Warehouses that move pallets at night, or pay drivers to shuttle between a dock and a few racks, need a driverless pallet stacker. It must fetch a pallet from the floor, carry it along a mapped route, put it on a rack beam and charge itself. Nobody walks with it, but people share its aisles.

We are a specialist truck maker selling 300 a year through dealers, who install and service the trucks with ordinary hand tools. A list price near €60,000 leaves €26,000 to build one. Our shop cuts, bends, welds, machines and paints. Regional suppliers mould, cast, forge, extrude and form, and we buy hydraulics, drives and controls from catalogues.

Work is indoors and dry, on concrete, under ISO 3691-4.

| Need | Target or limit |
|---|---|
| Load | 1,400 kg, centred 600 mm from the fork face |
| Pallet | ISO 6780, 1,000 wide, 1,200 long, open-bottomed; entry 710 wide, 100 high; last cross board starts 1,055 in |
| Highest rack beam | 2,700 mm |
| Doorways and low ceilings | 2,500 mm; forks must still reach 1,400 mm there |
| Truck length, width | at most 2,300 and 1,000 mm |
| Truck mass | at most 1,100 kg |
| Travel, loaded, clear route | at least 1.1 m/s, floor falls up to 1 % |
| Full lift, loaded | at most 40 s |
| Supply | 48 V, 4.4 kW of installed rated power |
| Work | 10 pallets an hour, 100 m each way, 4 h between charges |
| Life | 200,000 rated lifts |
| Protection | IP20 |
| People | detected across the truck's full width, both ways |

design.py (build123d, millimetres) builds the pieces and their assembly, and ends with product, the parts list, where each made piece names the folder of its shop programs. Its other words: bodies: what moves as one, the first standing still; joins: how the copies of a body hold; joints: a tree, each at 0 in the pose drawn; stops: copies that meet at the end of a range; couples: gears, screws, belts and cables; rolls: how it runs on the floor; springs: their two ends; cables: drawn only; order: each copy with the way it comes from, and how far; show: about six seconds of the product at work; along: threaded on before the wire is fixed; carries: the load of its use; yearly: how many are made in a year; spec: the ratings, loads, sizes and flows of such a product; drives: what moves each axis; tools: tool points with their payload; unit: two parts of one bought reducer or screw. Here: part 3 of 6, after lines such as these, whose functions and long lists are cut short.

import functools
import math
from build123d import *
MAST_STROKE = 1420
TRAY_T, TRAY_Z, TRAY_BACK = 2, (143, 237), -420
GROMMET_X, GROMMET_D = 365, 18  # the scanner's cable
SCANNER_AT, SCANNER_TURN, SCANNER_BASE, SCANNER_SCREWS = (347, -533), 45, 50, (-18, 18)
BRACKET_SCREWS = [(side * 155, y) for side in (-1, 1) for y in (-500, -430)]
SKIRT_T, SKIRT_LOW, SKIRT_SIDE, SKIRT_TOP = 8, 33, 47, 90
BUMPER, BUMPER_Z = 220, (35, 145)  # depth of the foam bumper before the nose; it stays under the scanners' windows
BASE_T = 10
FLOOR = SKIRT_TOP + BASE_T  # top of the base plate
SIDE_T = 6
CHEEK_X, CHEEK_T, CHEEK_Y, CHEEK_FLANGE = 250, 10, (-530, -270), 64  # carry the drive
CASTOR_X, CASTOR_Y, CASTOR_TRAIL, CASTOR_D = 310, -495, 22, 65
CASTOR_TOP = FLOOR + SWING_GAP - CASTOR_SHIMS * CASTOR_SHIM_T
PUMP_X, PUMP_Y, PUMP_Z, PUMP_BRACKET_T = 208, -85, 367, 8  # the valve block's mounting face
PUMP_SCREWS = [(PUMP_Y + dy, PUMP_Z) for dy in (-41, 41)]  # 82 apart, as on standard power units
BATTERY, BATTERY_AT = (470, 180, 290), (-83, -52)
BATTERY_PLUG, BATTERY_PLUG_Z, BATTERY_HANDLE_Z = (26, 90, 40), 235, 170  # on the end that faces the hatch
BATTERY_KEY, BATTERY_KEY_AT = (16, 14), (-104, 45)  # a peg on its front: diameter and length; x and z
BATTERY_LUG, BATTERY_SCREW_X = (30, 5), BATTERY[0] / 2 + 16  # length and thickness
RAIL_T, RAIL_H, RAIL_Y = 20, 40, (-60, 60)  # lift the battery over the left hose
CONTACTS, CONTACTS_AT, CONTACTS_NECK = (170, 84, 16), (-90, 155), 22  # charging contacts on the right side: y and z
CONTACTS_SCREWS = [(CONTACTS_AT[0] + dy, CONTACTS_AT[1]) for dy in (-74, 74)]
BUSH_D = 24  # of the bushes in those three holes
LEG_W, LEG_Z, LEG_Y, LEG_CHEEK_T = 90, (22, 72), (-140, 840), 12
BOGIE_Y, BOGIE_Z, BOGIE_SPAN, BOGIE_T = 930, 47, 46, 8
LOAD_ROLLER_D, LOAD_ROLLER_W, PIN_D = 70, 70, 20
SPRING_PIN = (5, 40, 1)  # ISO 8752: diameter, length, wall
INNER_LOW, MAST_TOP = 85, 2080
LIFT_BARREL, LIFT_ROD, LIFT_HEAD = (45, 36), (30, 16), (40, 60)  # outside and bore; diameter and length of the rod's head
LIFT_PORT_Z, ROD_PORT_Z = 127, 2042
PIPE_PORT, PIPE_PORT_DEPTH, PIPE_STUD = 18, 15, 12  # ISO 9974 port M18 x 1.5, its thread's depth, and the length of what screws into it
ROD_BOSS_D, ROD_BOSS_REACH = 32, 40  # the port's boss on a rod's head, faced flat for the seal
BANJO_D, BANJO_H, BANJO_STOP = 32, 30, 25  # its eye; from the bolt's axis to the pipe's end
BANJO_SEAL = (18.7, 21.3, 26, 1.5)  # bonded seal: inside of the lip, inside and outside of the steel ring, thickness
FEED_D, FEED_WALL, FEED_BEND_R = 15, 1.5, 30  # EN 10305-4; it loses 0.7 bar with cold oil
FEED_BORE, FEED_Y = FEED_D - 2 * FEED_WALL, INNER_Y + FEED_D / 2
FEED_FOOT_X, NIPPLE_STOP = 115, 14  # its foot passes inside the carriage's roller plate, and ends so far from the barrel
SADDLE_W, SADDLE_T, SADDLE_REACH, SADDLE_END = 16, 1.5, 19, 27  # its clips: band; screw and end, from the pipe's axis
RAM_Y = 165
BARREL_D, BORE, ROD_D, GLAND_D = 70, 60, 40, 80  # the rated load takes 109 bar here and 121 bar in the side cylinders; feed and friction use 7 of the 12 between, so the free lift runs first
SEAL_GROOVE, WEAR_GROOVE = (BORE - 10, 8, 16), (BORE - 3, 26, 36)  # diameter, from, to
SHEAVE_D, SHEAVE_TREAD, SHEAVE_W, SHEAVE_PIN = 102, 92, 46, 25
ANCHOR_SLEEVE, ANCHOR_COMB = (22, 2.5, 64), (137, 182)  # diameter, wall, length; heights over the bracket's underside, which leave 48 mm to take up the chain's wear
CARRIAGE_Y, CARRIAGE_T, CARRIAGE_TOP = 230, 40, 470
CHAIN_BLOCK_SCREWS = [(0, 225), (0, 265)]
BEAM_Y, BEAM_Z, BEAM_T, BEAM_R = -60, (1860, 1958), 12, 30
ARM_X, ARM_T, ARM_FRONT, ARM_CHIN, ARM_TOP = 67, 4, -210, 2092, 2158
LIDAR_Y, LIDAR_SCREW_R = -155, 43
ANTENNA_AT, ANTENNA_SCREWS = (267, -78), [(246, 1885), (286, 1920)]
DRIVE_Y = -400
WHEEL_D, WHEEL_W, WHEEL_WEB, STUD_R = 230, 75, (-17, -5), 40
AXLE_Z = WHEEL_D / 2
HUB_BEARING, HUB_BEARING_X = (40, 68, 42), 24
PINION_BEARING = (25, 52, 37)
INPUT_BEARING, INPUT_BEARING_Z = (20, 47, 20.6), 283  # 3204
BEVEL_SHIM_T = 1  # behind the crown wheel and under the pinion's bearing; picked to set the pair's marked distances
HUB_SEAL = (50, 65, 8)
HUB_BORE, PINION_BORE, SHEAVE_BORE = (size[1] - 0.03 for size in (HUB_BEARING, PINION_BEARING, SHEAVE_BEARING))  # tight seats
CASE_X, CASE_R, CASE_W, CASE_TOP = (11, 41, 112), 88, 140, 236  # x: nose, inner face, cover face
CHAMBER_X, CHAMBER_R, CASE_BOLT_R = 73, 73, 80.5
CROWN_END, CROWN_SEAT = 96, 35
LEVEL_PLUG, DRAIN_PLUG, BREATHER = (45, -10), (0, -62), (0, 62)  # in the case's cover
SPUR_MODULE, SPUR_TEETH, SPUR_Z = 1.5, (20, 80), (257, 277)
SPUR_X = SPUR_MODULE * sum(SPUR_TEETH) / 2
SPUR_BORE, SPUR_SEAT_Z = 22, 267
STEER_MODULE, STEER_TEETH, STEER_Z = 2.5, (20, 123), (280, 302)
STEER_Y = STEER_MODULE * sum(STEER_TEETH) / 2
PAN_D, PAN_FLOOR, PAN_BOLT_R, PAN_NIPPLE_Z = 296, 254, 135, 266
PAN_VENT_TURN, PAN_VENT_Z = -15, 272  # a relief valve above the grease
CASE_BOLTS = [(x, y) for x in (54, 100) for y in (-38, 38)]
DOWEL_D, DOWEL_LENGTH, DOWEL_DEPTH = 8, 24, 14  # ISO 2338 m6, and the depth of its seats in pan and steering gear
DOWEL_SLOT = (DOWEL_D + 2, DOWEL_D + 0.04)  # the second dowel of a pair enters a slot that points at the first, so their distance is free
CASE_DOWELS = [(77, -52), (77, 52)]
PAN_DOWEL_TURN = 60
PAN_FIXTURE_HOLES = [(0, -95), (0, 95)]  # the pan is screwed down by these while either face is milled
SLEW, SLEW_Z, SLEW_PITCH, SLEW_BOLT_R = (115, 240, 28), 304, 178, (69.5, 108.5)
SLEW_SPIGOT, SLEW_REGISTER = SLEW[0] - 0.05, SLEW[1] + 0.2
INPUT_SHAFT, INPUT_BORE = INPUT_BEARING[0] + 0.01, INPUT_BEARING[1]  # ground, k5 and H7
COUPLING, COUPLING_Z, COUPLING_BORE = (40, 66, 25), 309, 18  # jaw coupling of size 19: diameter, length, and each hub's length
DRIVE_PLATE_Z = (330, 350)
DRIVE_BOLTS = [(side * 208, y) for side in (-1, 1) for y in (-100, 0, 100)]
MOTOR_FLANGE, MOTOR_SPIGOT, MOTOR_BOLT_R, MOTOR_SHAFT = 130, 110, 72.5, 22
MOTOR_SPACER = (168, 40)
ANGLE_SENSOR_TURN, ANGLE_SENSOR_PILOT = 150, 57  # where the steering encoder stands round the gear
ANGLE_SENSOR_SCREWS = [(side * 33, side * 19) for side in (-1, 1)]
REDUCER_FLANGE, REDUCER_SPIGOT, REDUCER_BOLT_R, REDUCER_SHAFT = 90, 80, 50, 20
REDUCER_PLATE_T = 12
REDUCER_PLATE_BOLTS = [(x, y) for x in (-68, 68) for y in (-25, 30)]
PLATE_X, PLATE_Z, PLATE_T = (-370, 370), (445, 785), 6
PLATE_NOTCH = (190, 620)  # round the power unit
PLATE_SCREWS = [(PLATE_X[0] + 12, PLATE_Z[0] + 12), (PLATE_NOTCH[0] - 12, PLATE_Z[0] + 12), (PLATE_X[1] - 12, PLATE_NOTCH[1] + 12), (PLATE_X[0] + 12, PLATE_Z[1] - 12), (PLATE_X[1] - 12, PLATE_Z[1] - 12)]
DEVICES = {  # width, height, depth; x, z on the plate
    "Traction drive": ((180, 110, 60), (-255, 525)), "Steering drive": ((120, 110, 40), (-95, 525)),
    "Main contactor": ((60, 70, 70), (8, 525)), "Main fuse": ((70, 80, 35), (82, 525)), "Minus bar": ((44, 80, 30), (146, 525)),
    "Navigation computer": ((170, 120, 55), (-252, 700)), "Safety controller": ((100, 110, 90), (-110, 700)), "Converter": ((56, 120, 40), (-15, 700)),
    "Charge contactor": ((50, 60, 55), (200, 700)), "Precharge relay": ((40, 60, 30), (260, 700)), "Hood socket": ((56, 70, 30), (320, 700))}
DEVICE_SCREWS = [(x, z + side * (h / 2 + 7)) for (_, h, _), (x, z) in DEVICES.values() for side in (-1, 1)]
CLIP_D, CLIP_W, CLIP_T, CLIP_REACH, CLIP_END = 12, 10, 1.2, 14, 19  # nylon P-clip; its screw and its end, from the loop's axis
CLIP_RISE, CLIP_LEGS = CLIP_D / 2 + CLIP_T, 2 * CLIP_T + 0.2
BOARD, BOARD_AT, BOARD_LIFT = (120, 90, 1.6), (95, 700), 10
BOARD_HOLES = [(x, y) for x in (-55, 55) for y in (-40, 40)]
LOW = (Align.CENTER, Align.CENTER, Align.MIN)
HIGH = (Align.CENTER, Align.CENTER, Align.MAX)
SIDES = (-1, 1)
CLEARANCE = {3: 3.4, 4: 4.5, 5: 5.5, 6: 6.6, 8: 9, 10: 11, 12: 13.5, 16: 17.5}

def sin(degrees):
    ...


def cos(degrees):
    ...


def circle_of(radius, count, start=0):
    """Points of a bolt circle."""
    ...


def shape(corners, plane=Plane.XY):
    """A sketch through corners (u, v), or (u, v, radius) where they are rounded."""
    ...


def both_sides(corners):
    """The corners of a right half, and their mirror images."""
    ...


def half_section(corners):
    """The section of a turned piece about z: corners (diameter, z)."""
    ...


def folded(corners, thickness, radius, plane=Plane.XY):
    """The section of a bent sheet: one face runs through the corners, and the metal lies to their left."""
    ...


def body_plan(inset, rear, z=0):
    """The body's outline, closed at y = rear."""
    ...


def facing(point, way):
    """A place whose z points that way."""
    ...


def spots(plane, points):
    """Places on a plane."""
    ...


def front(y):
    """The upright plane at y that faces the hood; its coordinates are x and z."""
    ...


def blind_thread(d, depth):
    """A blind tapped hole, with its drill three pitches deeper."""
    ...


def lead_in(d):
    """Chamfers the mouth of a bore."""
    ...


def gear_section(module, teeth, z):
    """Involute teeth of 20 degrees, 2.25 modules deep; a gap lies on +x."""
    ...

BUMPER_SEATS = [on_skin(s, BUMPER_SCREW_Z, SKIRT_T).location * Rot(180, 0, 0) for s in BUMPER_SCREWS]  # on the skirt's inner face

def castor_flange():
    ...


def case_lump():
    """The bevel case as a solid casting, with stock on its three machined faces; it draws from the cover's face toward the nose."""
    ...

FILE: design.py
def make_bevel_case():
    """Sand-cast; the origin is where the axle crosses the steering axis"""
    (nose, inner, outer), top = CASE_X, CASE_TOP - AXLE_Z
    ring = HUB_BEARING_X + HUB_BEARING[2]
    with BuildPart() as case:
        add(case_lump())
        with Locations((nose, 0, top)):
            Box(outer - nose, 4 * CASE_R, 4 * CASE_R, align=(Align.MIN, Align.CENTER, Align.MAX), mode=Mode.INTERSECT)
        with Locations(Plane.YZ.offset(outer)):
            Hole(CHAMBER_R, outer - CHAMBER_X)
            Hole(HUB_BORE / 2, outer - HUB_BEARING_X)
            Hole(30, outer)
            with Locations(*circle_of(CASE_BOLT_R, 6)):
                blind_thread(6, 12)
        with Locations(Plane.YZ.offset(ring)):  # DIN 472 groove
            Cylinder(71 / 2, 2.65, align=LOW, mode=Mode.SUBTRACT)
        with Locations(Plane.YZ.offset(nose)):
            Hole(HUB_SEAL[1] / 2, HUB_SEAL[2])
        with Locations(facing((nose, 0, 0), (-1, 0, 0))):
            lead_in(HUB_SEAL[1])
        with Locations(Plane.YZ.offset(CHAMBER_X)):
            lead_in(HUB_BORE)
        with Locations((0, 0, top)):
            with Locations((SPUR_X, 0)):
                Hole(PINION_BORE / 2, PINION_BEARING[2])
                Hole(21, top - 43)
                lead_in(PINION_BORE)
            with Locations(*CASE_BOLTS):
                blind_thread(10, 20)
            with Locations(*CASE_DOWELS):
                Hole(DOWEL_D / 2, 12)
    return case.part


def case_lid(thickness):
    with BuildPart() as lid:
        Cylinder(CASE_R, thickness, align=LOW)
        with Locations(*circle_of(CASE_BOLT_R, 6)):
            Hole(CLEARANCE[6] / 2)
    return lid.part


def make_case_cover():
    with BuildPart() as cover:
        add(case_lid(6))
        with Locations(LEVEL_PLUG, DRAIN_PLUG, BREATHER):  # M14 x 1.5
            Hole(7)
    return cover.part


def make_case_gasket():
    with BuildPart() as gasket:
        add(case_lid(1))
        Hole(CHAMBER_R)
    return gasket.part


PAN_DOWELS = circle_of(PAN_BOLT_R, 2, PAN_DOWEL_TURN)
PAN_NIPPLE = facing((PAN_D / 2, 0, PAN_NIPPLE_Z), (1, 0, 0))
PAN_VENT = Rot(0, 0, PAN_VENT_TURN) * facing((PAN_D / 2, 0, PAN_VENT_Z), (1, 0, 0))


def dowel_seats(dowels, z):
    """A round seat for the first dowel of a pair, and a slot for the second."""
    (x0, y0), (x1, y1) = dowels
    with BuildSketch(Plane.XY.offset(z)) as seats:
        with Locations((x0, y0)):
            Circle(DOWEL_D / 2)
        with Locations((x1, y1)):
            SlotOverall(*DOWEL_SLOT, rotation=math.degrees(math.atan2(y1 - y0, x1 - x0)))
    return seats.sketch


def make_gear_pan():
    """Holds the spur stage in 75 g of NLGI 00 gear grease, which half fills it; both its faces take flange sealant. z = 0 is its top"""
    height, depth = STEER_Z[0] - CASE_TOP, STEER_Z[0] - PAN_FLOOR
    with BuildPart() as pan:
        Cylinder(PAN_D / 2, height, align=HIGH)
        with BuildSketch() as room:
            with Locations((SPUR_X, 0)):
                Circle(65)
            Circle(24)
            fillet([v for v in room.vertices() if abs(v.Y) > 1], 12)
            with Locations((-78, 0)):  # lightens it
                RectangleRounded(60, 110, 25)
        extrude(amount=-depth, mode=Mode.SUBTRACT)
        with Locations((0, 0, -depth)):
            with Locations((SPUR_X, 0)):
                Hole(22, height)
            with Locations(*CASE_BOLTS):
                CounterBoreHole(CLEARANCE[10] / 2, 9, 10)
        extrude(dowel_seats(CASE_DOWELS, -height), DOWEL_DEPTH, mode=Mode.SUBTRACT)
        with Locations(*circle_of(PAN_BOLT_R, 6, 30)):
            blind_thread(10, 22)
        with Locations(*PAN_DOWELS):
            Hole(DOWEL_D / 2, DOWEL_DEPTH)
        with Locations(*PAN_FIXTURE_HOLES):
            Hole(CLEARANCE[8] / 2, height)
        with Locations((0, 0, -STEER_Z[0])), Locations(PAN_NIPPLE, PAN_VENT):
            Hole(6 / 2, 20)
    return pan.part


def keyway(bore, width, depth):
    """DIN 6885 keyway in a hub, on +x."""
    Box(bore / 2 + depth, width, 800, align=(Align.MIN, Align.CENTER, Align.CENTER), mode=Mode.SUBTRACT)


def make_spur_wheel():
    """On the bevel pinion's shaft; its hub bears on the bearing's inner ring"""
    low, high = SPUR_Z
    with BuildPart() as wheel:
        extrude(gear_section(SPUR_MODULE, SPUR_TEETH[1], low), high - low, dir=(0, 0, 1))
        with Locations((0, 0, CASE_TOP)):
            Cylinder(18, low - CASE_TOP, align=LOW)
        with Locations((0, 0, high)):
            CounterBoreHole(SPUR_BORE / 2, 17, high - SPUR_SEAT_Z, 60)
        keyway(SPUR_BORE, 6, 2.8)
    return wheel.part


INPUT_CLIP_Z, INPUT_TOP, GEAR_HUB_TOP = INPUT_BEARING_Z + INPUT_BEARING[2], COUPLING_Z + COUPLING[2], SLEW_Z + 8
INPUT_KEY_Z, INPUT_LAND = COUPLING_Z + COUPLING[2] / 2, INPUT_BEARING[0] - 0.1


def make_input_pinion():
    """Runs in a bearing of its own on the steering axis; the motor drives it through a jaw coupling"""
    (low, high), land, end = SPUR_Z, INPUT_LAND, COUPLING_BORE - 0.02
    with BuildPart() as pinion:
        extrude(gear_section(SPUR_MODULE, SPUR_TEETH[0], low - 1), high - low + 2, dir=(0, 0, 1))
        revolve(half_section([(0, high + 1), (26, high + 1), (26, INPUT_BEARING_Z), (INPUT_SHAFT, INPUT_BEARING_Z), (INPUT_SHAFT, INPUT_CLIP_Z), (19, INPUT_CLIP_Z), (19, INPUT_CLIP_Z + 1.5),  # DIN 471 groove
                              (land, INPUT_CLIP_Z + 1.5), (land, COUPLING_Z), (end, COUPLING_Z), (end, INPUT_TOP - 1), (end - 2, INPUT_TOP), (0, INPUT_TOP)]), Axis.Z)
        with BuildSketch(Plane.YZ.offset(COUPLING_BORE / 2 - 3.5)), Locations((0, INPUT_KEY_Z)):  # DIN 6885 keyway, 6 x 6
            SlotOverall(20, 6, rotation=90)
        extrude(amount=10, mode=Mode.SUBTRACT)
    return pinion.part


def make_steering_gear():
    """The lid of the gear pan; it hangs on the slewing bearing's inner ring"""
    (low, high), spigot = STEER_Z, SLEW_SPIGOT
    with BuildPart() as gear:
        extrude(gear_section(STEER_MODULE, STEER_TEETH[1], low), high - low, dir=(0, 0, 1))
        revolve(half_section([(0, high), (164, high), (164, SLEW_Z), (spigot, SLEW_Z), (spigot, GEAR_HUB_TOP - 1), (spigot - 2, GEAR_HUB_TOP), (0, GEAR_HUB_TOP)]), Axis.Z)
        with Locations((0, 0, GEAR_HUB_TOP)):
            CounterBoreHole(41 / 2, INPUT_BORE / 2, GEAR_HUB_TOP - INPUT_BEARING_Z, 40)
            lead_in(INPUT_BORE)
        with Locations((0, 0, INPUT_CLIP_Z)):  # DIN 472 groove
            Cylinder(49.5 / 2, 1.85, align=LOW, mode=Mode.SUBTRACT)
        with Locations(*[facing((x, y, low), (0, 0, -1)) for x, y in circle_of(SLEW_BOLT_R[0], 8)]):
            CounterBoreHole(CLEARANCE[8] / 2, 7.5, 9, 30)
        with Locations((0, 0, high)):
            with Locations(*circle_of(PAN_BOLT_R, 6, 30)):
                Hole(CLEARANCE[10] / 2, 30)
        extrude(dowel_seats(PAN_DOWELS, low), DOWEL_DEPTH, mode=Mode.SUBTRACT)
    return gear.part


def make_steering_pinion():
    low, high = STEER_Z[0] - 1, STEER_Z[1] + 1
    with BuildPart() as pinion:
        extrude(gear_section(STEER_MODULE, STEER_TEETH[0], low), high - low, dir=(0, 0, 1))
        with Locations((0, 0, high)):
            Cylinder(18, 12, align=LOW)
            Hole(REDUCER_SHAFT / 2, 40)
        with Locations((0, 0, high + 12)):
            lead_in(REDUCER_SHAFT)
        keyway(REDUCER_SHAFT, 6, 2.8)
    return pinion.part


ANGLE_SENSOR_AT = (STEER_Y * cos(ANGLE_SENSOR_TURN), STEER_Y * sin(ANGLE_SENSOR_TURN))


def make_drive_plate():
    """Carries the slewing bearing and both motors; z = 0 is its underside"""
    thickness, half = DRIVE_PLATE_Z[1] - DRIVE_PLATE_Z[0], (CHEEK_Y[1] - CHEEK_Y[0]) / 2
    register = SLEW_Z + SLEW[2] - DRIVE_PLATE_Z[0]
    with BuildPart() as plate:
        with BuildSketch():
            add(shape(both_sides([(CHEEK_X - 18, -half, 10), (CHEEK_X - 18, half, 10), (130, half, 30), (85, STEER_Y + 66, 15)])))
            with Locations((0, STEER_Y)):
                RectangleRounded(REDUCER_FLANGE + 6, REDUCER_FLANGE + 6, 5, mode=Mode.SUBTRACT)
        extrude(amount=thickness)
        Hole(SLEW_REGISTER / 2, register)
        Hole(96, register + 2)
        Hole(MOTOR_SPIGOT / 2)
        with Locations(facing((0, 0, 0), (0, 0, -1))):
            lead_in(SLEW_REGISTER)
        for points, d in ((DRIVE_BOLTS, CLEARANCE[10]), (circle_of(SLEW_BOLT_R[1], 8, 22.5), CLEARANCE[8]), (circle_of(MOTOR_BOLT_R, 4, 45), 8),
                          ([(x, STEER_Y + y) for x, y in REDUCER_PLATE_BOLTS], 8), ([(x, y - DRIVE_Y) for x, y in BRACKET_SCREWS], 6)):
            with Locations(*points):
                Hole(d / 2)
        with Locations(ANGLE_SENSOR_AT):
            Hole(ANGLE_SENSOR_PILOT / 2 + 0.3)
            with Locations(*ANGLE_SENSOR_SCREWS):
                Hole(5 / 2)
    return plate.part


def make_motor_spacer():
    """Lifts the traction motor by the room that its coupling takes; z = 0 lies on the drive plate"""
    (d, height), pilot = MOTOR_SPACER, MOTOR_SPIGOT - 0.06
    with BuildPart() as spacer:
        revolve(half_section([(96, -4), (pilot - 2, -4), (pilot, -3), (pilot, 0), (d - 2, 0), (d, 1), (d, height - 1), (d - 2, height),
                              (MOTOR_SPIGOT + 2, height), (MOTOR_SPIGOT, height - 1), (MOTOR_SPIGOT, height - 6), (96, height - 6)]), Axis.Z)
        with Locations(*circle_of(MOTOR_BOLT_R, 4, 45)):
            Hole(CLEARANCE[8] / 2)
    return spacer.part


def make_reducer_plate():
    """Hangs the steering reducer under the drive plate; its play sets the backlash"""
    with BuildPart() as plate:
        with BuildSketch():
            RectangleRounded(166, 108, 10)
            Circle(REDUCER_SPIGOT / 2 + 0.2, mode=Mode.SUBTRACT)
        extrude(amount=-REDUCER_PLATE_T)
        with Locations(*circle_of(REDUCER_BOLT_R, 4, 45)):
            Hole(CLEARANCE[6] / 2)
        with Locations(*REDUCER_PLATE_BOLTS):
            Hole(CLEARANCE[8] / 2)
    return plate.part


# ================================================================ Electrics
def make_electronics_plate():
    """Lies flat on the bulkhead, which takes the drives' heat"""
    (left, right), (low, high), (x, z) = PLATE_X, PLATE_Z, PLATE_NOTCH
    with BuildPart() as plate:
        extrude(shape([(*corner, 6) for corner in ((left, low), (x, low), (x, z), (right, z), (right, high), (left, high))]), PLATE_T)
        with Locations(*PLATE_SCREWS):
            Hole(CLEARANCE[6] / 2)
        with Locations(*DEVICE_SCREWS):
            Hole(4 / 2)
        with Locations(BOARD_AT), Locations(*BOARD_HOLES):
            Hole(3 / 2)
    return plate.part


def make_output_board():
    """Switches the brake, the lowering valve, the pump relay and the lights"""
    with BuildPart() as board:
        Box(*BOARD, align=LOW)
        with Locations(*BOARD_HOLES):
            Hole(1.6)
    return board.part


# ================================================================ Bought: fasteners
SOCKET_HEADS = {3: (5.5, 3, 2.5), 4: (7, 4, 3), 5: (8.5, 5, 4), 6: (10, 6, 5), 8: (13, 8, 6), 10: (16, 10, 8)}  # diameter, height, key
BUTTON_HEADS = {4: (7.6, 2.2, 2.5), 5: (9.5, 2.75, 3), 6: (10.5, 3.3, 4), 8: (14, 4.4, 5)}
HEXAGONS = {6: (10, 4), 8: (13, 5.3), 10: (16, 6.4), 12: (18, 7.5), 16: (24, 10)}  # across flats, head height


def hexagon(across, z=0):
    with BuildSketch(Plane.XY.offset(z)) as sketch:
        RegularPolygon(across / 2, 6, major_radius=False)
    return sketch.sketch


@functools.cache
def make_socket_screw(d, length):
    head, height, key = SOCKET_HEADS[d]
    with BuildPart() as screw:
        Cylinder(head / 2, height, align=LOW)
        Cylinder(d / 2, length, align=HIGH)
        extrude(hexagon(key, height), -0.6 * height, mode=Mode.SUBTRACT)
    return screw.part


@functools.cache
def make_button_screw(d, length):
    head, height, key = BUTTON_HEADS[d]
    with BuildPart() as screw:
        Cylinder(head / 2, height, align=LOW)
        fillet(screw.edges().sort_by(Axis.Z)[-1], 0.85 * height)
        Cylinder(d / 2, length, align=HIGH)
        extrude(hexagon(key, height), -0.6 * height, mode=Mode.SUBTRACT)
    return screw.part


@functools.cache
def make_countersunk_screw(d, length):
    with BuildPart() as screw:
        revolve(half_section([(0, 0), (2.24 * d, 0), (d, -0.62 * d), (d, -length), (0, -length)]), Axis.Z)
        extrude(hexagon(0.6 * d), -0.4 * d, mode=Mode.SUBTRACT)
    return screw.part


@functools.cache
def make_bolt(d, length):
    across, height = HEXAGONS[d]
    with BuildPart() as bolt:
        extrude(hexagon(across), height)
        Cylinder(d / 2, length, align=HIGH)
    return bolt.part


@functools.cache
def make_nut(d, height):
    with BuildPart() as nut:
        extrude(hexagon(HEXAGONS[d][0]), height)
        Hole(d / 2)
    return nut.part


@functools.cache
def make_stud(d, length):
    """Threaded rod and set screws hang from z = 0."""
    with BuildPart() as stud:
        Cylinder(d / 2, length, align=HIGH)
    return stud.part


@functools.cache
def make_dowel(d, length):
    with BuildPart() as dowel:
        Cylinder(d / 2, length, align=LOW)
        chamfer(dowel.edges().filter_by(GeomType.CIRCLE), 0.6)
    return dowel.part

def make_tapping_screw():
    with BuildPart() as screw:
        revolve(half_section([(0, 2.4), (3.6, 2.4), (5.5, 1.4), (5.5, 0), (2.9, 0), (2.9, -7.2), (0.6, -9.5), (0, -9.5)]), Axis.Z)
    return screw.part


@functools.cache
def make_ring(bore, outer, width):
    """Washers, seals and the rings of bearings stand on z = 0."""
    with BuildPart() as ring:
        Cylinder(outer / 2, width, align=LOW)
        Hole(bore / 2)
    return ring.part


def make_inner_ring(bore, outer, width):
    return make_ring(bore, (2 * bore + outer) / 3, width)


def make_outer_ring(bore, outer, width):
    return make_ring((2 * bore + outer) / 3 + 0.2, outer, width)


@functools.cache
def make_circlip(bore, outer, thickness):
    with BuildPart() as clip:
        Cylinder(outer / 2, thickness, align=LOW)
        Hole(bore / 2)
        Box(bore / 5, outer, 3 * thickness, align=(Align.CENTER, Align.MAX, Align.CENTER), mode=Mode.SUBTRACT)
    return clip.part


SHAFT_CIRCLIPS = {  # DIN 471: groove diameter, thickness, width opposite the gap, a lug's height and width, plier holes, gap
    12: (11.5, 1, 1.8, 3.3, 3.4, 1.7, 3.3), 20: (19, 1.2, 2.6, 4, 4, 2, 3.6), 25: (23.9, 1.2, 3, 4.4, 4, 2, 4.2)}


@functools.cache
def make_shaft_circlip(shaft):
    groove, thickness, back, lug, wide, hole, gap = SHAFT_CIRCLIPS[shaft]
    inner, across = groove / 2, (gap + wide) / 2
    with BuildPart() as ring:
        with BuildSketch() as flat:
            with Locations((0, 0.2 * back)):
                Circle(inner + 0.8 * back)  # off centre: the ring thins towards its lugs
            with Locations((-across, -0.6 * inner), (across, -0.6 * inner)):
                Rectangle(wide, inner + lug, align=(Align.CENTER, Align.MAX))
            Circle(inner + lug, mode=Mode.INTERSECT)
            Circle(inner, mode=Mode.SUBTRACT)
            Rectangle(gap, inner + 2 * lug, align=(Align.CENTER, Align.MAX), mode=Mode.SUBTRACT)
            fillet(flat.vertices(), 0.15 * back)
            down = math.sqrt((inner + lug - hole) ** 2 - across**2)
            with Locations((-across, -down), (across, -down)):
                Circle(hole / 2, mode=Mode.SUBTRACT)
        extrude(amount=thickness)
    return ring.part


@functools.cache
def make_key(width, height, length):
    """DIN 6885 A: its length runs along z, its height along +x from the keyway's floor."""
    with BuildPart() as key:
        with BuildSketch(Plane.YZ):
            SlotOverall(length, width, rotation=90)
        extrude(amount=height)
    return key.part


def make_weld_nut():
    with BuildPart() as nut:
        extrude(hexagon(10), 4)
        Hole(5 / 2)
    return nut.part


def make_grommet():
    """Its groove lies from z = 0 up."""
    d, lip = GROMMET_D, GROMMET_D + 2
    with BuildPart() as grommet:
        revolve(half_section([(10, -2), (lip - 2, -2), (lip, 0), (d, 0), (d, TRAY_T), (lip + 3, TRAY_T), (lip + 3, TRAY_T + 2), (10, TRAY_T + 2)]), Axis.Z)
    return grommet.part


def make_cable_bush():
    """Its flange stands on z = 0."""
    with BuildPart() as bush:
        revolve(half_section([(16, -BASE_T), (BUSH_D - 2, -BASE_T), (BUSH_D + 0.2, 2 - BASE_T), (BUSH_D + 0.2, 0), (BUSH_D + 6, 0), (BUSH_D + 6, 2), (16, 2)]), Axis.Z)
    return bush.part


def make_cable_clip():
    """Drawn closed: its lower leg lies on z = 0, the cables run along y, and its screw is on +x."""
    loop, bend, upper = (CLIP_D + CLIP_T) / 2, 1 + CLIP_T / 2, CLIP_LEGS - CLIP_T / 2  # to the middle of the band
    fall = math.degrees(math.asin((CLIP_RISE - upper - bend) / (loop + bend)))
    heel = (loop + bend) * cos(fall)
    with BuildPart() as clip:
        with BuildLine(Plane.XZ) as path:
            Line((CLIP_END, CLIP_T / 2), (0, CLIP_T / 2))
            CenterArc((0, CLIP_RISE), loop, -90, -270 - fall)
            CenterArc((heel, upper + bend), bend, 180 - fall, 90 + fall)
            Line((heel, upper), (CLIP_END, upper))
        with BuildSketch(Plane((CLIP_END, 0, CLIP_T / 2), x_dir=(0, 1, 0), z_dir=(-1, 0, 0))):
            Rectangle(CLIP_W, CLIP_T)
        sweep(path=path.line)
        with Locations((CLIP_REACH, 0)):
            Cylinder(4.4 / 2, 10, mode=Mode.SUBTRACT)
        fillet(clip.edges().filter_by(Axis.Z).group_by(Axis.X)[-1], 0.4 * CLIP_W)
    return clip.part


def make_piston_seal():
    """A U-ring; its lips face the oil, and the outer one is drawn as it springs out when free."""
    root = SEAL_GROOVE[0]
    with BuildPart() as seal:
        revolve(half_section([(root, 0), (root + 3, 0), (root + 4.5, 3.5), (root + 6.5, 3.5), (root + 8.5, 0), (BORE + 1.4, 0), (BORE + 1.4, 1.5), (BORE - 0.4, 7), (root, 7)]), Axis.Z)
    return seal.part


SWING_BUSH_BORE = 12  # shaft diameter
SWING_BUSH_OD = 14  # housing bore
SWING_BUSH_L = 12  # length in all, flange included
SWING_BUSH_FLANGE = 20  # flange diameter
SWING_BUSH_WALL = 1.0  # wall and flange thickness
SWING_BUSH_CH = 0.6  # length of the 20 degree lead-in outside


def make_swing_bush_bush():
    lead = SWING_BUSH_CH * math.tan(math.radians(20))
    with BuildPart() as bush:
        with Locations((0, 0, SWING_BUSH_WALL - SWING_BUSH_L)):
            Cylinder(SWING_BUSH_OD / 2, SWING_BUSH_L, align=(Align.CENTER, Align.CENTER, Align.MIN))
        chamfer(bush.edges().filter_by(GeomType.CIRCLE).sort_by(Axis.Z)[0], SWING_BUSH_CH, lead, reference=bush.faces().filter_by(GeomType.CYLINDER)[0])
        Cylinder(SWING_BUSH_FLANGE / 2, SWING_BUSH_WALL, align=(Align.CENTER, Align.CENTER, Align.MIN))
        Cylinder(SWING_BUSH_BORE / 2, 3 * SWING_BUSH_L, mode=Mode.SUBTRACT)
        fillet(bush.edges().filter_by(GeomType.CIRCLE).group_by(Axis.Z)[-1].sort_by(SortBy.RADIUS)[0], 0.9 * SWING_BUSH_WALL)  # the bend
        with Locations((0, -SWING_BUSH_FLANGE / 2, 0)):
            Box(0.1 + 0.008 * SWING_BUSH_OD, SWING_BUSH_FLANGE, 3 * SWING_BUSH_L, mode=Mode.SUBTRACT)  # the joint
    return bush.part


def make_spring_pin():
    """Drawn as it sits in its hole; it hangs from z = 0, and its slot faces -y."""
    d, length, wall = SPRING_PIN
    with BuildPart() as pin:
        with Locations((0, 0, -length / 2)):
            Cylinder(d / 2, length)
            chamfer(pin.edges().filter_by(GeomType.CIRCLE), wall, 0.5 * wall)
            Cylinder(d / 2 - wall, length, mode=Mode.SUBTRACT)
        with Locations((0, -d / 2, -length / 2)):
            Box(0.6, d, length, mode=Mode.SUBTRACT)
    return pin.part


GREASE_NIPPLE_D = 6  # thread, major diameter
GREASE_NIPPLE_DEEP = 5.5  # length of the thread
GREASE_NIPPLE_AF = 7  # hexagon, across flats
GREASE_NIPPLE_BODY = 3  # height of the hexagon
GREASE_NIPPLE_ANGLE = 0  # the head's lean from the thread's axis
GREASE_NIPPLE_Z = 3  # height at which the head's axis leaves the thread's
GREASE_NIPPLE_OUT = 0  # along the head's axis to its foot
GREASE_NIPPLE_HEAD = 6.5  # diameter of the head's bead, which the coupler grips


def make_grease_nipple_nipple():
    lean = math.radians(GREASE_NIPPLE_ANGLE)
    along = (math.sin(lean), 0, math.cos(lean))
    with BuildPart() as nipple:
        Cylinder(GREASE_NIPPLE_D / 2, GREASE_NIPPLE_DEEP, align=(Align.CENTER, Align.CENTER, Align.MAX))
        chamfer(nipple.edges().group_by(Axis.Z)[0], 0.6)
        with BuildSketch():
            RegularPolygon(GREASE_NIPPLE_AF / 2, 6, major_radius=False, rotation=30)  # a flat faces +x
        extrude(amount=GREASE_NIPPLE_BODY)
        with BuildSketch(Plane(origin=(0, 0, GREASE_NIPPLE_Z), x_dir=(along[2], 0, -along[0]), z_dir=(0, -1, 0))):  # half the head
            f = GREASE_NIPPLE_OUT
            Polygon((0, 0), (3, 0), (3, f), (2.45, f + 1.4), (2.45, f + 2.8), (GREASE_NIPPLE_HEAD / 2, f + 3.8), (GREASE_NIPPLE_HEAD / 2, f + 4.9), (1.6, f + 7.5), (0, f + 7.5), align=None)
        revolve(axis=Axis((0, 0, GREASE_NIPPLE_Z), along))
        with Locations(Plane(origin=(0, 0, GREASE_NIPPLE_Z), x_dir=(along[2], 0, -along[0]), z_dir=along).offset(GREASE_NIPPLE_OUT + 7.5)):
            Cylinder(1, 1, mode=Mode.SUBTRACT)
            with Locations((0, 0, -0.9)):
                Sphere(0.9)  # the ball that closes it
        with Locations((0, 0, -GREASE_NIPPLE_DEEP)):
            Cylinder(1.25, GREASE_NIPPLE_DEEP + GREASE_NIPPLE_Z, align=(Align.CENTER, Align.CENTER, Align.MIN), mode=Mode.SUBTRACT)
    return nipple.part


def make_pan_vent():
    """Its sprung poppet lets out air and surplus grease."""
    with BuildPart() as vent:
        extrude(hexagon(8), 5)
        Cylinder(6 / 2, 7, align=LOW)
        Cylinder(6 / 2, GREASE_NIPPLE_DEEP, align=HIGH)
        Hole(1.25)
    return vent.part


def make_standoff():
    with BuildPart() as standoff:
        extrude(hexagon(5.5), BOARD_LIFT)
        Cylinder(3 / 2, PLATE_T - 0.5, align=HIGH)
        with Locations((0, 0, BOARD_LIFT)):
            Hole(3 / 2, 7)
    return standoff.part


def make_eye_bolt():
    with BuildPart() as eye:
        Cylinder(8, 5, align=LOW)
        Cylinder(6 / 2, 13, align=HIGH)
        with Locations(Plane.XZ), Locations((0, 18)):
            Torus(11.5, 3.5)
    return eye.part


# ================================================================ Bought: running gear
def make_castor_plate():
    """z = 0 is its top."""
    with BuildPart() as plate:
        extrude(castor_flange(), -8)
        Cylinder(25, 18, align=HIGH)
    return plate.part


CASTOR_AXLE = CASTOR_D / 2 - CASTOR_TOP


def make_castor_fork():
    with BuildPart() as fork:
        with Locations((0, 0, -8.1)):
            Cylinder(39, 14, align=HIGH)
            Hole(25.1, 10)
        extrude(shape([(-30, -22), (30, -22), (CASTOR_TRAIL + 18, CASTOR_AXLE - 18, 14), (CASTOR_TRAIL - 20, CASTOR_AXLE - 18, 14)], Plane.YZ), 10, both=True)
        with Locations(Plane.YZ), Locations((CASTOR_TRAIL, CASTOR_AXLE)):
            Hole(7.55)
    return fork.part


def make_castor_wheels():
    """Twin wheels on one axle, along z."""
    half = [(15, 10.2), (CASTOR_D, 10.2, 3), (CASTOR_D, 43, 3), (0, 43)]
    with BuildPart() as wheels:
        revolve(half_section([*half, *[(c[0], -c[1], *c[2:]) for c in reversed(half)]]), Axis.Z)
    return wheels.part


def make_load_roller():
    with BuildPart() as roller:
        Cylinder(LOAD_ROLLER_D / 2, LOAD_ROLLER_W)
        fillet(roller.edges().filter_by(GeomType.CIRCLE), 3)
        Hole(14.1)
    return roller.part


def make_roller_sleeve():
    """The inner rings of a load roller's two bearings, with their spacer."""
    with BuildPart() as sleeve:
        Cylinder(14, LEG_W - 2 - 2 * BOGIE_T)
        Hole(PIN_D / 2)
    return sleeve.part


def make_drive_wheel():
    (outer, inner), half = WHEEL_WEB, WHEEL_W / 2
    with BuildPart() as wheel:
        revolve(half_section([(45, outer), (160, outer, 6), (170, -half), (WHEEL_D, -half, 8), (WHEEL_D, half, 8), (170, half), (160, inner, 6), (45, inner)]), Axis.Z)
        with Locations(*circle_of(STUD_R, 5)):
            Hole(6.5)
    return wheel.part


def make_crown_wheel():
    low = HUB_BEARING_X + HUB_BEARING[2] + BEVEL_SHIM_T
    with BuildPart() as crown:
        revolve(half_section([(CROWN_SEAT, low), (48, low), (48, 86), (90, 86), (94, SPUR_X + 9), (140, SPUR_X + 12.5), (140, CROWN_END + 6), (50, CROWN_END + 6), (50, CROWN_END), (CROWN_SEAT, CROWN_END)]), Axis.Z)
        Box(CROWN_SEAT + 2 * 3.3, 10, 400, mode=Mode.SUBTRACT)  # two keyways
    return crown.part


def make_bevel_pinion():
    low, end, seat = CASE_TOP - PINION_BEARING[2] - BEVEL_SHIM_T, SPUR_SEAT_Z - 0.5, PINION_BEARING[0] + 0.02
    with BuildPart() as pinion:
        revolve(half_section([(0, AXLE_Z + 47), (17, AXLE_Z + 47), (24, AXLE_Z + 70), (22, AXLE_Z + 72), (22, low - 6), (31, low - 6), (31, low), (seat, low),
                              (seat, CASE_TOP - 0.5), (SPUR_BORE - 0.02, CASE_TOP - 0.5), (SPUR_BORE - 0.02, end), (0, end)]), Axis.Z)
        with Locations((0, 0, end)):
            Hole(8 / 2, 19)
        with Locations((SPUR_BORE / 2 - 3.5, 0, CASE_TOP + 15)):
            add(make_key(6, 6, 25), mode=Mode.SUBTRACT)
    return pinion.part


def slewing_ring(inside):
    (bore, outer, width), gap = SLEW, 0.2 if inside else -0.2
    edge, pitch = bore if inside else outer, SLEW_PITCH - gap
    with BuildPart() as ring:
        revolve(half_section([(edge, 0), (pitch, 0), (pitch, width / 2 - 8), (pitch + 16, width / 2), (pitch, width / 2 + 8), (pitch, width), (edge, width)]), Axis.Z)
        with Locations(*(circle_of(SLEW_BOLT_R[0], 8) if inside else circle_of(SLEW_BOLT_R[1], 8, 22.5))):
            Hole(8 / 2)
    return ring.part


def make_slewing_inner_ring():
    return slewing_ring(True)


def make_slewing_outer_ring():
    return slewing_ring(False)


MOTOR_LENGTH, BRAKE_LENGTH = 175, 43


def make_traction_motor():
    """Frame and stator; z = 0 is the flange's face."""
    with BuildPart() as motor:
        with BuildSketch():
            RectangleRounded(MOTOR_FLANGE, MOTOR_FLANGE, 8)
            with Locations(*circle_of(MOTOR_BOLT_R, 4, 45)):
                Circle(CLEARANCE[8] / 2, mode=Mode.SUBTRACT)
        extrude(amount=12)
        with BuildSketch() as frame:
            Rectangle(MOTOR_FLANGE, MOTOR_FLANGE)
            chamfer(frame.vertices(), 42)
        extrude(amount=MOTOR_LENGTH)
        Cylinder(MOTOR_SPIGOT / 2 - 0.02, 4, align=HIGH)
        with Locations((MOTOR_FLANGE / 2, 0, MOTOR_LENGTH - 35)):  # power socket
            Cylinder(16, 40, rotation=(0, 90, 0))
        Hole(MOTOR_SHAFT / 2 + 0.1)
        with Locations((0, 0, 25)):
            Cylinder(33, MOTOR_LENGTH - 50, align=LOW, mode=Mode.SUBTRACT)
    return motor.part


def make_traction_rotor():
    """Shaft, magnets and brake disc."""
    d, top = MOTOR_SHAFT - 0.02, MOTOR_LENGTH
    with BuildPart() as rotor:
        revolve(half_section([(0, -40), (d, -40), (d, 26), (65, 26), (65, top - 26), (d, top - 26), (d, top + 5), (76, top + 5), (76, top + 13), (19, top + 13), (19, top + BRAKE_LENGTH + 12), (0, top + BRAKE_LENGTH + 12)]), Axis.Z)
        with Locations((MOTOR_SHAFT / 2 - 3.5, 0, -23)):
            add(make_key(6 - 0.02, 6, 22), mode=Mode.SUBTRACT)  # P9
    return rotor.part


def make_traction_brake():
    with BuildPart() as brake:
        revolve(half_section([(24, 0), (103, 0), (103, BRAKE_LENGTH, 3), (20, BRAKE_LENGTH), (20, 13.2), (78, 13.2), (78, 4.8), (24, 4.8)]), Axis.Z)
    return brake.part


def make_traction_encoder():
    with BuildPart() as encoder:
        revolve(half_section([(19.2, 0), (58, 0), (58, 26, 4), (0, 26), (0, 13), (19.2, 13)]), Axis.Z)
    return encoder.part


def make_motor_coupling():
    d, length, hub = COUPLING
    with BuildPart() as coupling:
        revolve(half_section([(COUPLING_BORE, 0), (d, 0), (d, hub), (d - 2, hub), (d - 2, length - hub), (d, length - hub), (d, length),
                              (MOTOR_SHAFT + 2, length), (MOTOR_SHAFT, length - 1), (MOTOR_SHAFT, length - hub - 1), (COUPLING_BORE, length - hub - 1)]), Axis.Z)
        for bore, z in ((COUPLING_BORE, 0), (MOTOR_SHAFT, length - hub)):  # DIN 6885 keyways
            with Locations((0, 0, z)):
                Box(bore / 2 + 2.8, 6, hub, align=(Align.MIN, Align.CENTER, Align.MIN), mode=Mode.SUBTRACT)
        with Locations(facing((-d / 2, 0, hub / 2), (-1, 0, 0))):  # set screw
            Hole(6 / 2, d / 2)
    return coupling.part


def make_steering_encoder():
    """z = 0 is the face of its flange."""
    with BuildPart() as encoder:
        revolve(half_section([(0, 55), (54, 55), (58, 53), (58, 0), (ANGLE_SENSOR_PILOT, 0), (ANGLE_SENSOR_PILOT, -20), (36, -20), (36, -42), (10.1, -42), (10.1, 10), (0, 10)]), Axis.Z)
        with BuildSketch():
            SlotCenterPoint((0, 0), ANGLE_SENSOR_SCREWS[0], 16)
            Circle(20, mode=Mode.SUBTRACT)
            with Locations(*ANGLE_SENSOR_SCREWS):
                Circle(CLEARANCE[5] / 2, mode=Mode.SUBTRACT)
        extrude(amount=4)
    return encoder.part


def make_measuring_pinion():
    """With the steering encoder's shaft; z = 0 is the face of that encoder's flange."""
    low, high = STEER_Z[0] + 5 - DRIVE_PLATE_Z[1], STEER_Z[1] - 5 - DRIVE_PLATE_Z[1]
    with BuildPart() as pinion:
        extrude(gear_section(STEER_MODULE, STEER_TEETH[0], low), high - low, dir=(0, 0, 1))
        revolve(half_section([(0, high), (20, high), (20, -42.1), (10, -42.1), (10, 9.9), (0, 9.9)]), Axis.Z)
    return pinion.part


REDUCER_LENGTH, STEER_MOTOR_LENGTH = 105, 135


def make_steering_reducer():
    """Housing with the ring gear; z = 0 is the flange's face."""
    with BuildPart() as reducer:
        with BuildSketch():
            RectangleRounded(REDUCER_FLANGE, REDUCER_FLANGE, 6)
        extrude(amount=30)
        Cylinder(43, REDUCER_LENGTH, align=LOW)
        Cylinder(REDUCER_SPIGOT / 2, 4, align=HIGH)
        Hole(REDUCER_SHAFT / 2 + 0.1)
        with Locations((0, 0, 30)):
            Cylinder(34.1, 55, align=LOW, mode=Mode.SUBTRACT)
        with Locations(*circle_of(REDUCER_BOLT_R, 4, 45)):
            Hole(6 / 2, 14)
    return reducer.part


def make_reducer_output():
    """The planet carrier and its shaft."""
    d, end = REDUCER_SHAFT - 0.02, STEER_Z[0] - 0.5 - DRIVE_PLATE_Z[0]
    with BuildPart() as output:
        revolve(half_section([(0, end), (d, end), (d, 30.1), (68, 30.1), (68, 84.9), (14.4, 84.9), (14.4, 50), (0, 50)]), Axis.Z)
        with Locations((0, 0, end)):
            Hole(6 / 2, 16)
        with Locations((0, 0, STEER_Z[1] + 13 - DRIVE_PLATE_Z[0])):  # the pinion's shoulder
            Cylinder(13, 10, align=LOW)
        with Locations((REDUCER_SHAFT / 2 - 3.5, 0, end + 17)):
            add(make_key(6, 6, 28), mode=Mode.SUBTRACT)
    return output.part


def make_steering_motor():
    """Frame, stator and absolute encoder."""
    with BuildPart() as motor:
        with BuildSketch() as frame:
            Rectangle(60, 60)
            chamfer(frame.vertices(), 7)
        extrude(amount=STEER_MOTOR_LENGTH)
        with Locations((30, 0, 80), (30, 0, 118)):  # power and encoder sockets
            Box(24, 20, 18)
        Hole(7.1, 110)
        with Locations((0, 0, 15)):
            Cylinder(15.5, 80, align=LOW, mode=Mode.SUBTRACT)
    return motor.part


def make_steering_rotor():
    """With the reducer's sun gear on its end."""
    with BuildPart() as rotor:
        revolve(half_section([(0, -50), (14, -50), (14, 15.2), (30, 15.2), (30, 94.8), (14, 94.8), (14, 108), (0, 108)]), Axis.Z)
    return rotor.part


# ================================================================ Bought: hydraulics and chain ends
LIFT_GLAND_Z = 1890 - FLOOR
PUMP_PORTS = (35, 95)
GAUGE_PORT = (130, 30, 0)  # on the cylinders' side of the check valve
LOAD_SENSOR_PLUG = (32, 20)  # along the sensor, and out from its axis
PUMP_AXIS, PUMP_TIES = 67, [(x, y) for x in (-44, 44) for y in (-52, 52)]


def make_lift_barrel():
    (d, bore), rod = LIFT_BARREL, LIFT_ROD[0] + 0.1
    with BuildPart() as barrel:
        revolve(half_section([(0, 0), (d, 0), (d, LIFT_GLAND_Z - 5), (d + 11, LIFT_GLAND_Z - 5), (d + 11, LIFT_GLAND_Z + 55), (rod, LIFT_GLAND_Z + 55), (rod, LIFT_GLAND_Z), (bore, LIFT_GLAND_Z), (bore, 50), (0, 50)]), Axis.Z)
        Hole(10 / 2, 18)
        with Locations(*spots(front(-d / 2), [(0, LIFT_PORT_Z - FLOOR)])):
            Hole(7, d / 2 + 4)
        with Locations((0, 0, 50)):
            Hole(4, 24)
    return barrel.part


def make_lift_rod():
    """Hollow, with a port in a flat-faced boss on its head; z = 0 is its top."""
    stop, (d, bore), collar = FLOOR + LIFT_GLAND_Z - MAST_STROKE - MAST_TOP, LIFT_ROD, LIFT_BARREL[1] - 0.2
    head, length = LIFT_HEAD
    with BuildPart() as rod:
        revolve(half_section([(0, 0), (head, 0), (head, -length), (d, -length), (d, stop), (collar, stop), (collar, stop - 40), (bore, stop - 40), (bore, -24), (0, -24)]), Axis.Z)
        Hole(10 / 2, 19)
        with Locations(*spots(front(-ROD_BOSS_REACH), [(0, ROD_PORT_Z - MAST_TOP)])):
            Cylinder(ROD_BOSS_D / 2, ROD_BOSS_REACH - bore / 2 - 2, align=HIGH)
            Hole(PIPE_PORT / 2, PIPE_PORT_DEPTH)
            Hole(7, ROD_BOSS_REACH)
    return rod.part


def make_nipple(reach=0):
    with BuildPart() as nipple:
        extrude(hexagon(19, reach), 7)
        Cylinder(7, 9, align=HIGH)
        Cylinder(7, reach + 19, align=LOW)
        Hole(3.5)
    return nipple.part


def pipe_socket(stop):
    """A cutting-ring end (ISO 8434-1, 15L) with its nut, along z; the pipe ends at stop."""
    with BuildPart() as socket:
        Cylinder(11, stop, align=LOW)
        extrude(hexagon(27, stop - 2), 17)
        Hole(FEED_BORE / 2)
        with Locations((0, 0, stop)):
            Cylinder(FEED_D / 2, 15, align=LOW, mode=Mode.SUBTRACT)
    return socket.part


def make_ram_nipple():
    with BuildPart() as nipple:
        extrude(hexagon(24), 8)
        Cylinder(PIPE_PORT / 2, PIPE_STUD, align=HIGH)
        Hole(FEED_BORE / 2)
        add(pipe_socket(NIPPLE_STOP))
    return nipple.part


def make_banjo():
    """An eye with a groove round its bolt; it stands on z = 0, and its outlet points to -x."""
    with BuildPart() as banjo:
        Cylinder(BANJO_D / 2, BANJO_H, align=LOW)
        with Locations(Plane((0, 0, BANJO_H / 2), x_dir=(0, 1, 0), z_dir=(-1, 0, 0))):
            add(pipe_socket(BANJO_STOP))
            Cylinder(FEED_BORE / 2, BANJO_STOP, align=LOW, mode=Mode.SUBTRACT)
        Hole(PIPE_PORT / 2 + 0.1)
        with Locations((0, 0, BANJO_H / 2)):
            Cylinder(PIPE_PORT / 2 + 3, 16, mode=Mode.SUBTRACT)
    return banjo.part


BANJO_GRIP = BANJO_H + 2 * BANJO_SEAL[3]


def make_banjo_bolt():
    """Hollow, with cross holes in the banjo's groove."""
    with BuildPart() as bolt:
        extrude(hexagon(27), 9)
        Cylinder(PIPE_PORT / 2, BANJO_GRIP + PIPE_STUD, align=HIGH)
        with Locations((0, 0, 6 - BANJO_GRIP / 2)):
            Cylinder(5.5, BANJO_GRIP + PIPE_STUD, align=HIGH, mode=Mode.SUBTRACT)
        with Locations(Plane.YZ), Locations((0, -BANJO_GRIP / 2)):
            Hole(4)
    return bolt.part


def make_banjo_seal_lip():
    """The rubber in a bonded seal, drawn as it stands out when free."""
    bore, root, _, thickness = BANJO_SEAL
    half = [(bore, 0.3 * thickness), (bore + 0.7, -0.2), (bore + 1.3, -0.2), (root, 0)]
    with BuildPart() as lip:
        revolve(half_section([*half, *[(d, thickness - z) for d, z in reversed(half)]]), Axis.Z)
    return lip.part


def make_bleed_plug():
    with BuildPart() as plug:
        Cylinder(12, 5, align=LOW)
        Cylinder(PIPE_PORT / 2, PIPE_STUD, align=HIGH)
        extrude(hexagon(8, 5), -8, mode=Mode.SUBTRACT)
    return plug.part


def make_pipe_clip():
    """Its foot lies on z = 0, the pipe runs along y, and its screw is on +x."""
    loop, bend = (FEED_D + SADDLE_T) / 2, 1.5 * SADDLE_T  # to the middle of the band
    with BuildPart() as clip:
        with BuildLine(Plane.XZ) as path:
            FilletPolyline((SADDLE_END, SADDLE_T / 2), (loop, SADDLE_T / 2), (loop, FEED_D / 2), radius=bend)
            CenterArc((0, FEED_D / 2), loop, 0, 180)
        with BuildSketch(Plane((SADDLE_END, 0, SADDLE_T / 2), x_dir=(0, 1, 0), z_dir=(-1, 0, 0))):
            Rectangle(SADDLE_W, SADDLE_T)
        sweep(path=path.line)
        with Locations((SADDLE_REACH, 0)):
            Hole(CLEARANCE[6] / 2)
        fillet(clip.edges().filter_by(Axis.Z).group_by(Axis.X)[-1], 0.4 * SADDLE_W)
    return clip.part


def make_load_sensor():
    """A pressure transducer; its angled plug points to +x."""
    along, out = LOAD_SENSOR_PLUG
    with BuildPart() as sensor:
        extrude(hexagon(19), 8)
        Cylinder(7, 9, align=HIGH)
        Cylinder(9, along + 8, align=LOW)
        with Locations(facing((0, 0, along), (1, 0, 0))):
            Cylinder(6, out, align=LOW)
        Cylinder(1.5, 9, align=HIGH, mode=Mode.SUBTRACT)
    return sensor.part


def make_plug():
    with BuildPart() as plug:
        Cylinder(9.5, 3, align=LOW)
        Cylinder(7, 8, align=HIGH)
        extrude(hexagon(6, 3), -6, mode=Mode.SUBTRACT)
    return plug.part


def make_breather():
    with BuildPart() as breather:
        extrude(hexagon(17), 6)
        revolve(half_section([(0, -8), (14, -8), (14, 6), (16, 6), (16, 13, 2), (0, 13)]), Axis.Z)
        Hole(2, 9)
    return breather.part


def make_valve_block():
    """With check, relief and lowering valves; the origin is the middle of its mounting face."""
    with BuildPart() as block:
        Box(130, 120, 38, align=(Align.MIN, Align.CENTER, Align.CENTER))
        with Locations((95, 85, 0)):  # the lowering valve's coil
            Box(36, 50, 36)
        with Locations(facing((40, 60, 0), (0, 1, 0))):  # relief valve
            Cylinder(11, 32, align=LOW)
        with Locations(*spots(Plane.YZ, [(y - PUMP_Y, 0) for y, _ in PUMP_SCREWS])):
            Hole(10 / 2, 18)
        with Locations(*spots(front(-60), [(x, 0) for x in PUMP_PORTS]), facing(GAUGE_PORT, (1, 0, 0))):
            Hole(7, 14)
        with Locations((PUMP_AXIS, 0)), Locations(*PUMP_TIES):
            Hole(CLEARANCE[6] / 2)
    return block.part


def make_pump_motor():
    with BuildPart() as motor:
        Cylinder(57, 170, align=LOW)
        fillet(motor.edges().sort_by(Axis.Z)[-1], 14)
        with Locations((0, 78, 75)):  # starting relay
            Box(56, 50, 62)
        with Locations((-14, 82, 112), (14, 82, 112)):
            Cylinder(4, 14)
        with BuildSketch():
            RectangleRounded(116, 120, 8)
            with Locations(*PUMP_TIES):
                Circle(CLEARANCE[6] / 2, mode=Mode.SUBTRACT)
        extrude(amount=7)
    return motor.part


def make_oil_tank():
    """The gear pump and its strainer hang inside; z = 0 is the block's underside."""
    with BuildPart() as tank:
        with Locations((0, 0, -22)):
            Box(130, 240, 214, align=HIGH)
        fillet(tank.edges(), 16)
        Cylinder(56, 24, align=HIGH)
        with BuildSketch():
            RectangleRounded(116, 120, 8)
            with Locations(*PUMP_TIES):
                Circle(6 / 2, mode=Mode.SUBTRACT)
        extrude(amount=-10)
        with Locations((0, -92, -24)):  # filler cap
            Cylinder(16, 20, align=LOW)
    return tank.part


def make_chain_anchor():
    """An M16 stud with a comb for the leaf chain; z = 0 is the underside of the bracket."""
    with BuildPart() as anchor:
        low, high = ANCHOR_COMB
        with Locations((0, 0, low)):
            Cylinder(16 / 2, low + 30, align=HIGH)
            Box(32, 18, high - low, align=LOW)
        with Locations((-7, 0, high), (7, 0, high)):
            Box(5, 20, 44, mode=Mode.SUBTRACT)
    return anchor.part


CHAIN_BLOCK_TOP, CHAIN_BLOCK_T = 315, CARRIAGE_Y - RAM_Y - SHEAVE_TREAD / 2  # no prouder than the chain


def make_chain_block():
    """y = 0 is its screwed face."""
    with BuildPart() as block:
        with Locations((0, 0, CHAIN_BLOCK_TOP)):
            Box(32, CHAIN_BLOCK_T, 110, align=(Align.CENTER, Align.MAX, Align.MAX))
            chamfer(block.edges().filter_by(Axis.X).group_by(Axis.Y)[0], 4)
            with Locations((-7, 0), (7, 0)):
                Box(5, 60, 44, mode=Mode.SUBTRACT)
        with Locations(*spots(front(0), CHAIN_BLOCK_SCREWS)):
            Hole(12 / 2)
    return block.part


# ================================================================ Bought: electrics
def make_battery():
    """Cells, their protection and an isolating contactor in a steel case, with a handle at each end"""
    width, depth, height = BATTERY
    with BuildPart() as battery:
        Box(width, depth, height, align=LOW)
        fillet(battery.edges().filter_by(Axis.Z), 8)
        Box(width + 2 * BATTERY_LUG[0], depth - 30, BATTERY_LUG[1], align=LOW)
        with Locations((-width / 2, 0, BATTERY_PLUG_Z)):  # keyed power plug
            Box(*BATTERY_PLUG, align=(Align.MAX, Align.CENTER, Align.MIN))
        for side in SIDES:
            bow = [(side * (width / 2 + out), y) for out, y in ((0, -48), (34, -48), (34, 48), (0, 48))]
            extrude(folded(bow[::-side], 8, 6, Plane.XY.offset(BATTERY_HANDLE_Z)), 8, both=True)
        with Locations(facing((BATTERY_KEY_AT[0], -depth / 2, BATTERY_KEY_AT[1]), (0, -1, 0))):  # turned round, the battery strikes the hatch with this peg
            Cylinder(BATTERY_KEY[0] / 2, BATTERY_KEY[1], align=LOW)
        with Locations(*[(side * BATTERY_SCREW_X, y) for side in SIDES for y in RAIL_Y]):
            Hole(CLEARANCE[8] / 2, 6)
    return battery.part


def make_charging_contacts():
    """Two long pads, one over the other, which the station's sprung collector wipes as the truck draws up beside it"""
    with BuildPart() as contacts:
        Box(*CONTACTS, align=LOW)
        fillet(contacts.edges().filter_by(Axis.Z), 6)
        Cylinder(CONTACTS_NECK / 2, SIDE_T + 2, align=HIGH)
        with Locations(*[(0, side * 24, CONTACTS[2]) for side in SIDES]):
            Box(130, 24, 3, align=LOW)
        with Locations(*[(y - CONTACTS_AT[0], 0, CONTACTS[2]) for y, _ in CONTACTS_SCREWS]):
            CounterBoreHole(CLEARANCE[6] / 2, 5.5, 7)
    return contacts.part


def make_device(name):
    """A housed unit on the electronics plate (the two drives are motor controllers), with two lugs and two rows of keyed sockets"""
    width, height, depth = DEVICES[name][0]
    with BuildPart() as device:
        Box(width, height, depth, align=LOW)
        fillet(device.edges().filter_by(Axis.Z), 3)
        Box(min(width - 8, 50), height + 28, 3, align=LOW)
        with Locations(*[(0, side * (height / 2 - 15), depth) for side in SIDES]):
            Box(width - 12, 14, 10, align=LOW)
        if width > 100:  # cooling ribs
            with Locations((0, 0, depth)), GridLocations(12, 0, width // 12 - 1, 1):
                Box(3, height - 56, 8, align=LOW)
        with Locations(*[(0, side * (height / 2 + 7)) for side in SIDES]):
            Hole(CLEARANCE[4] / 2)
    return device.part


def make_scanner():
    """It faces -y."""
    with BuildPart() as scanner:
        Box(SCANNER_BASE, SCANNER_BASE, 38, align=LOW)
        fillet(scanner.edges().filter_by(Axis.Z), 6)
        revolve(half_section([(0, 38), (42, 38), (46, 72), (46, 78, 3), (0, 78)]), Axis.Z)
        with Locations(*[(x, 0) for x in SCANNER_SCREWS]):
            Hole(4 / 2, 8)
    return scanner.part


def make_nose_bumper():
    """Foam with a contact strip, on a tapped rail; its back follows the skirt and the shell"""
    (low, high), trim = BUMPER_Z, 3
    with BuildPart() as bumper:
        extrude(Pos(0, -BUMPER - trim) * body_plan(trim, 0, low) - body_plan(0, 1, low), high - low, dir=(0, 0, 1))
        with Locations(*BUMPER_SEATS):
            Hole(6 / 2, SKIRT_T + 12)
    return bumper.part


def make_lidar():
    with BuildPart() as lidar:
        revolve(half_section([(0, -14), (16, -14), (16, 0), (96, 0), (96, 4), (62, 4), (58, 42), (76, 44), (76, 50), (56, 57, 20), (0, 57)]), Axis.Z)
        with Locations(*circle_of(LIDAR_SCREW_R, 4, 45)):
            Hole(CLEARANCE[4] / 2, 5)
    return lidar.part


def make_camera():
    with BuildPart() as camera:
        with BuildSketch():
            SlotOverall(30, 17)
        extrude(amount=3)
        Cylinder(12 / 2, 28, align=HIGH)
    return camera.part


def make_arm_light():
    with BuildPart() as light:
        Box(2 * ARM_X - 20, 12, 5, align=LOW)
        fillet(light.edges().group_by(Axis.Z)[-1], 2)
    return light.part


def make_antenna():
    """A whip on its own bracket; y = 0 is the bracket's back."""
    (x, y), ((left, low), (right, high)) = ANTENNA_AT, ANTENNA_SCREWS
    with BuildPart() as antenna:
        with BuildSketch(front(0)):
            for u, z in ANTENNA_SCREWS:
                with Locations(((u + x) / 2, z)):
                    SlotCenterToCenter(abs(u - x), 16)
        extrude(amount=3)
        with Locations((x, 0, low - 17)):
            Box(22, 30, 62, align=(Align.CENTER, Align.MAX, Align.MIN))
        with Locations((x, y - BEAM_Y, low)):
            Cylinder(8, ARM_TOP - low, align=LOW)
        with Locations(*spots(front(0), ANTENNA_SCREWS)):
            Hole(CLEARANCE[5] / 2, 4)
    return antenna.part


def make_sensor():
    """M12 x 1 barrel; z = 0 is its face"""
    with BuildPart() as sensor:
        Cylinder(12 / 2, 45, align=HIGH)
    return sensor.part
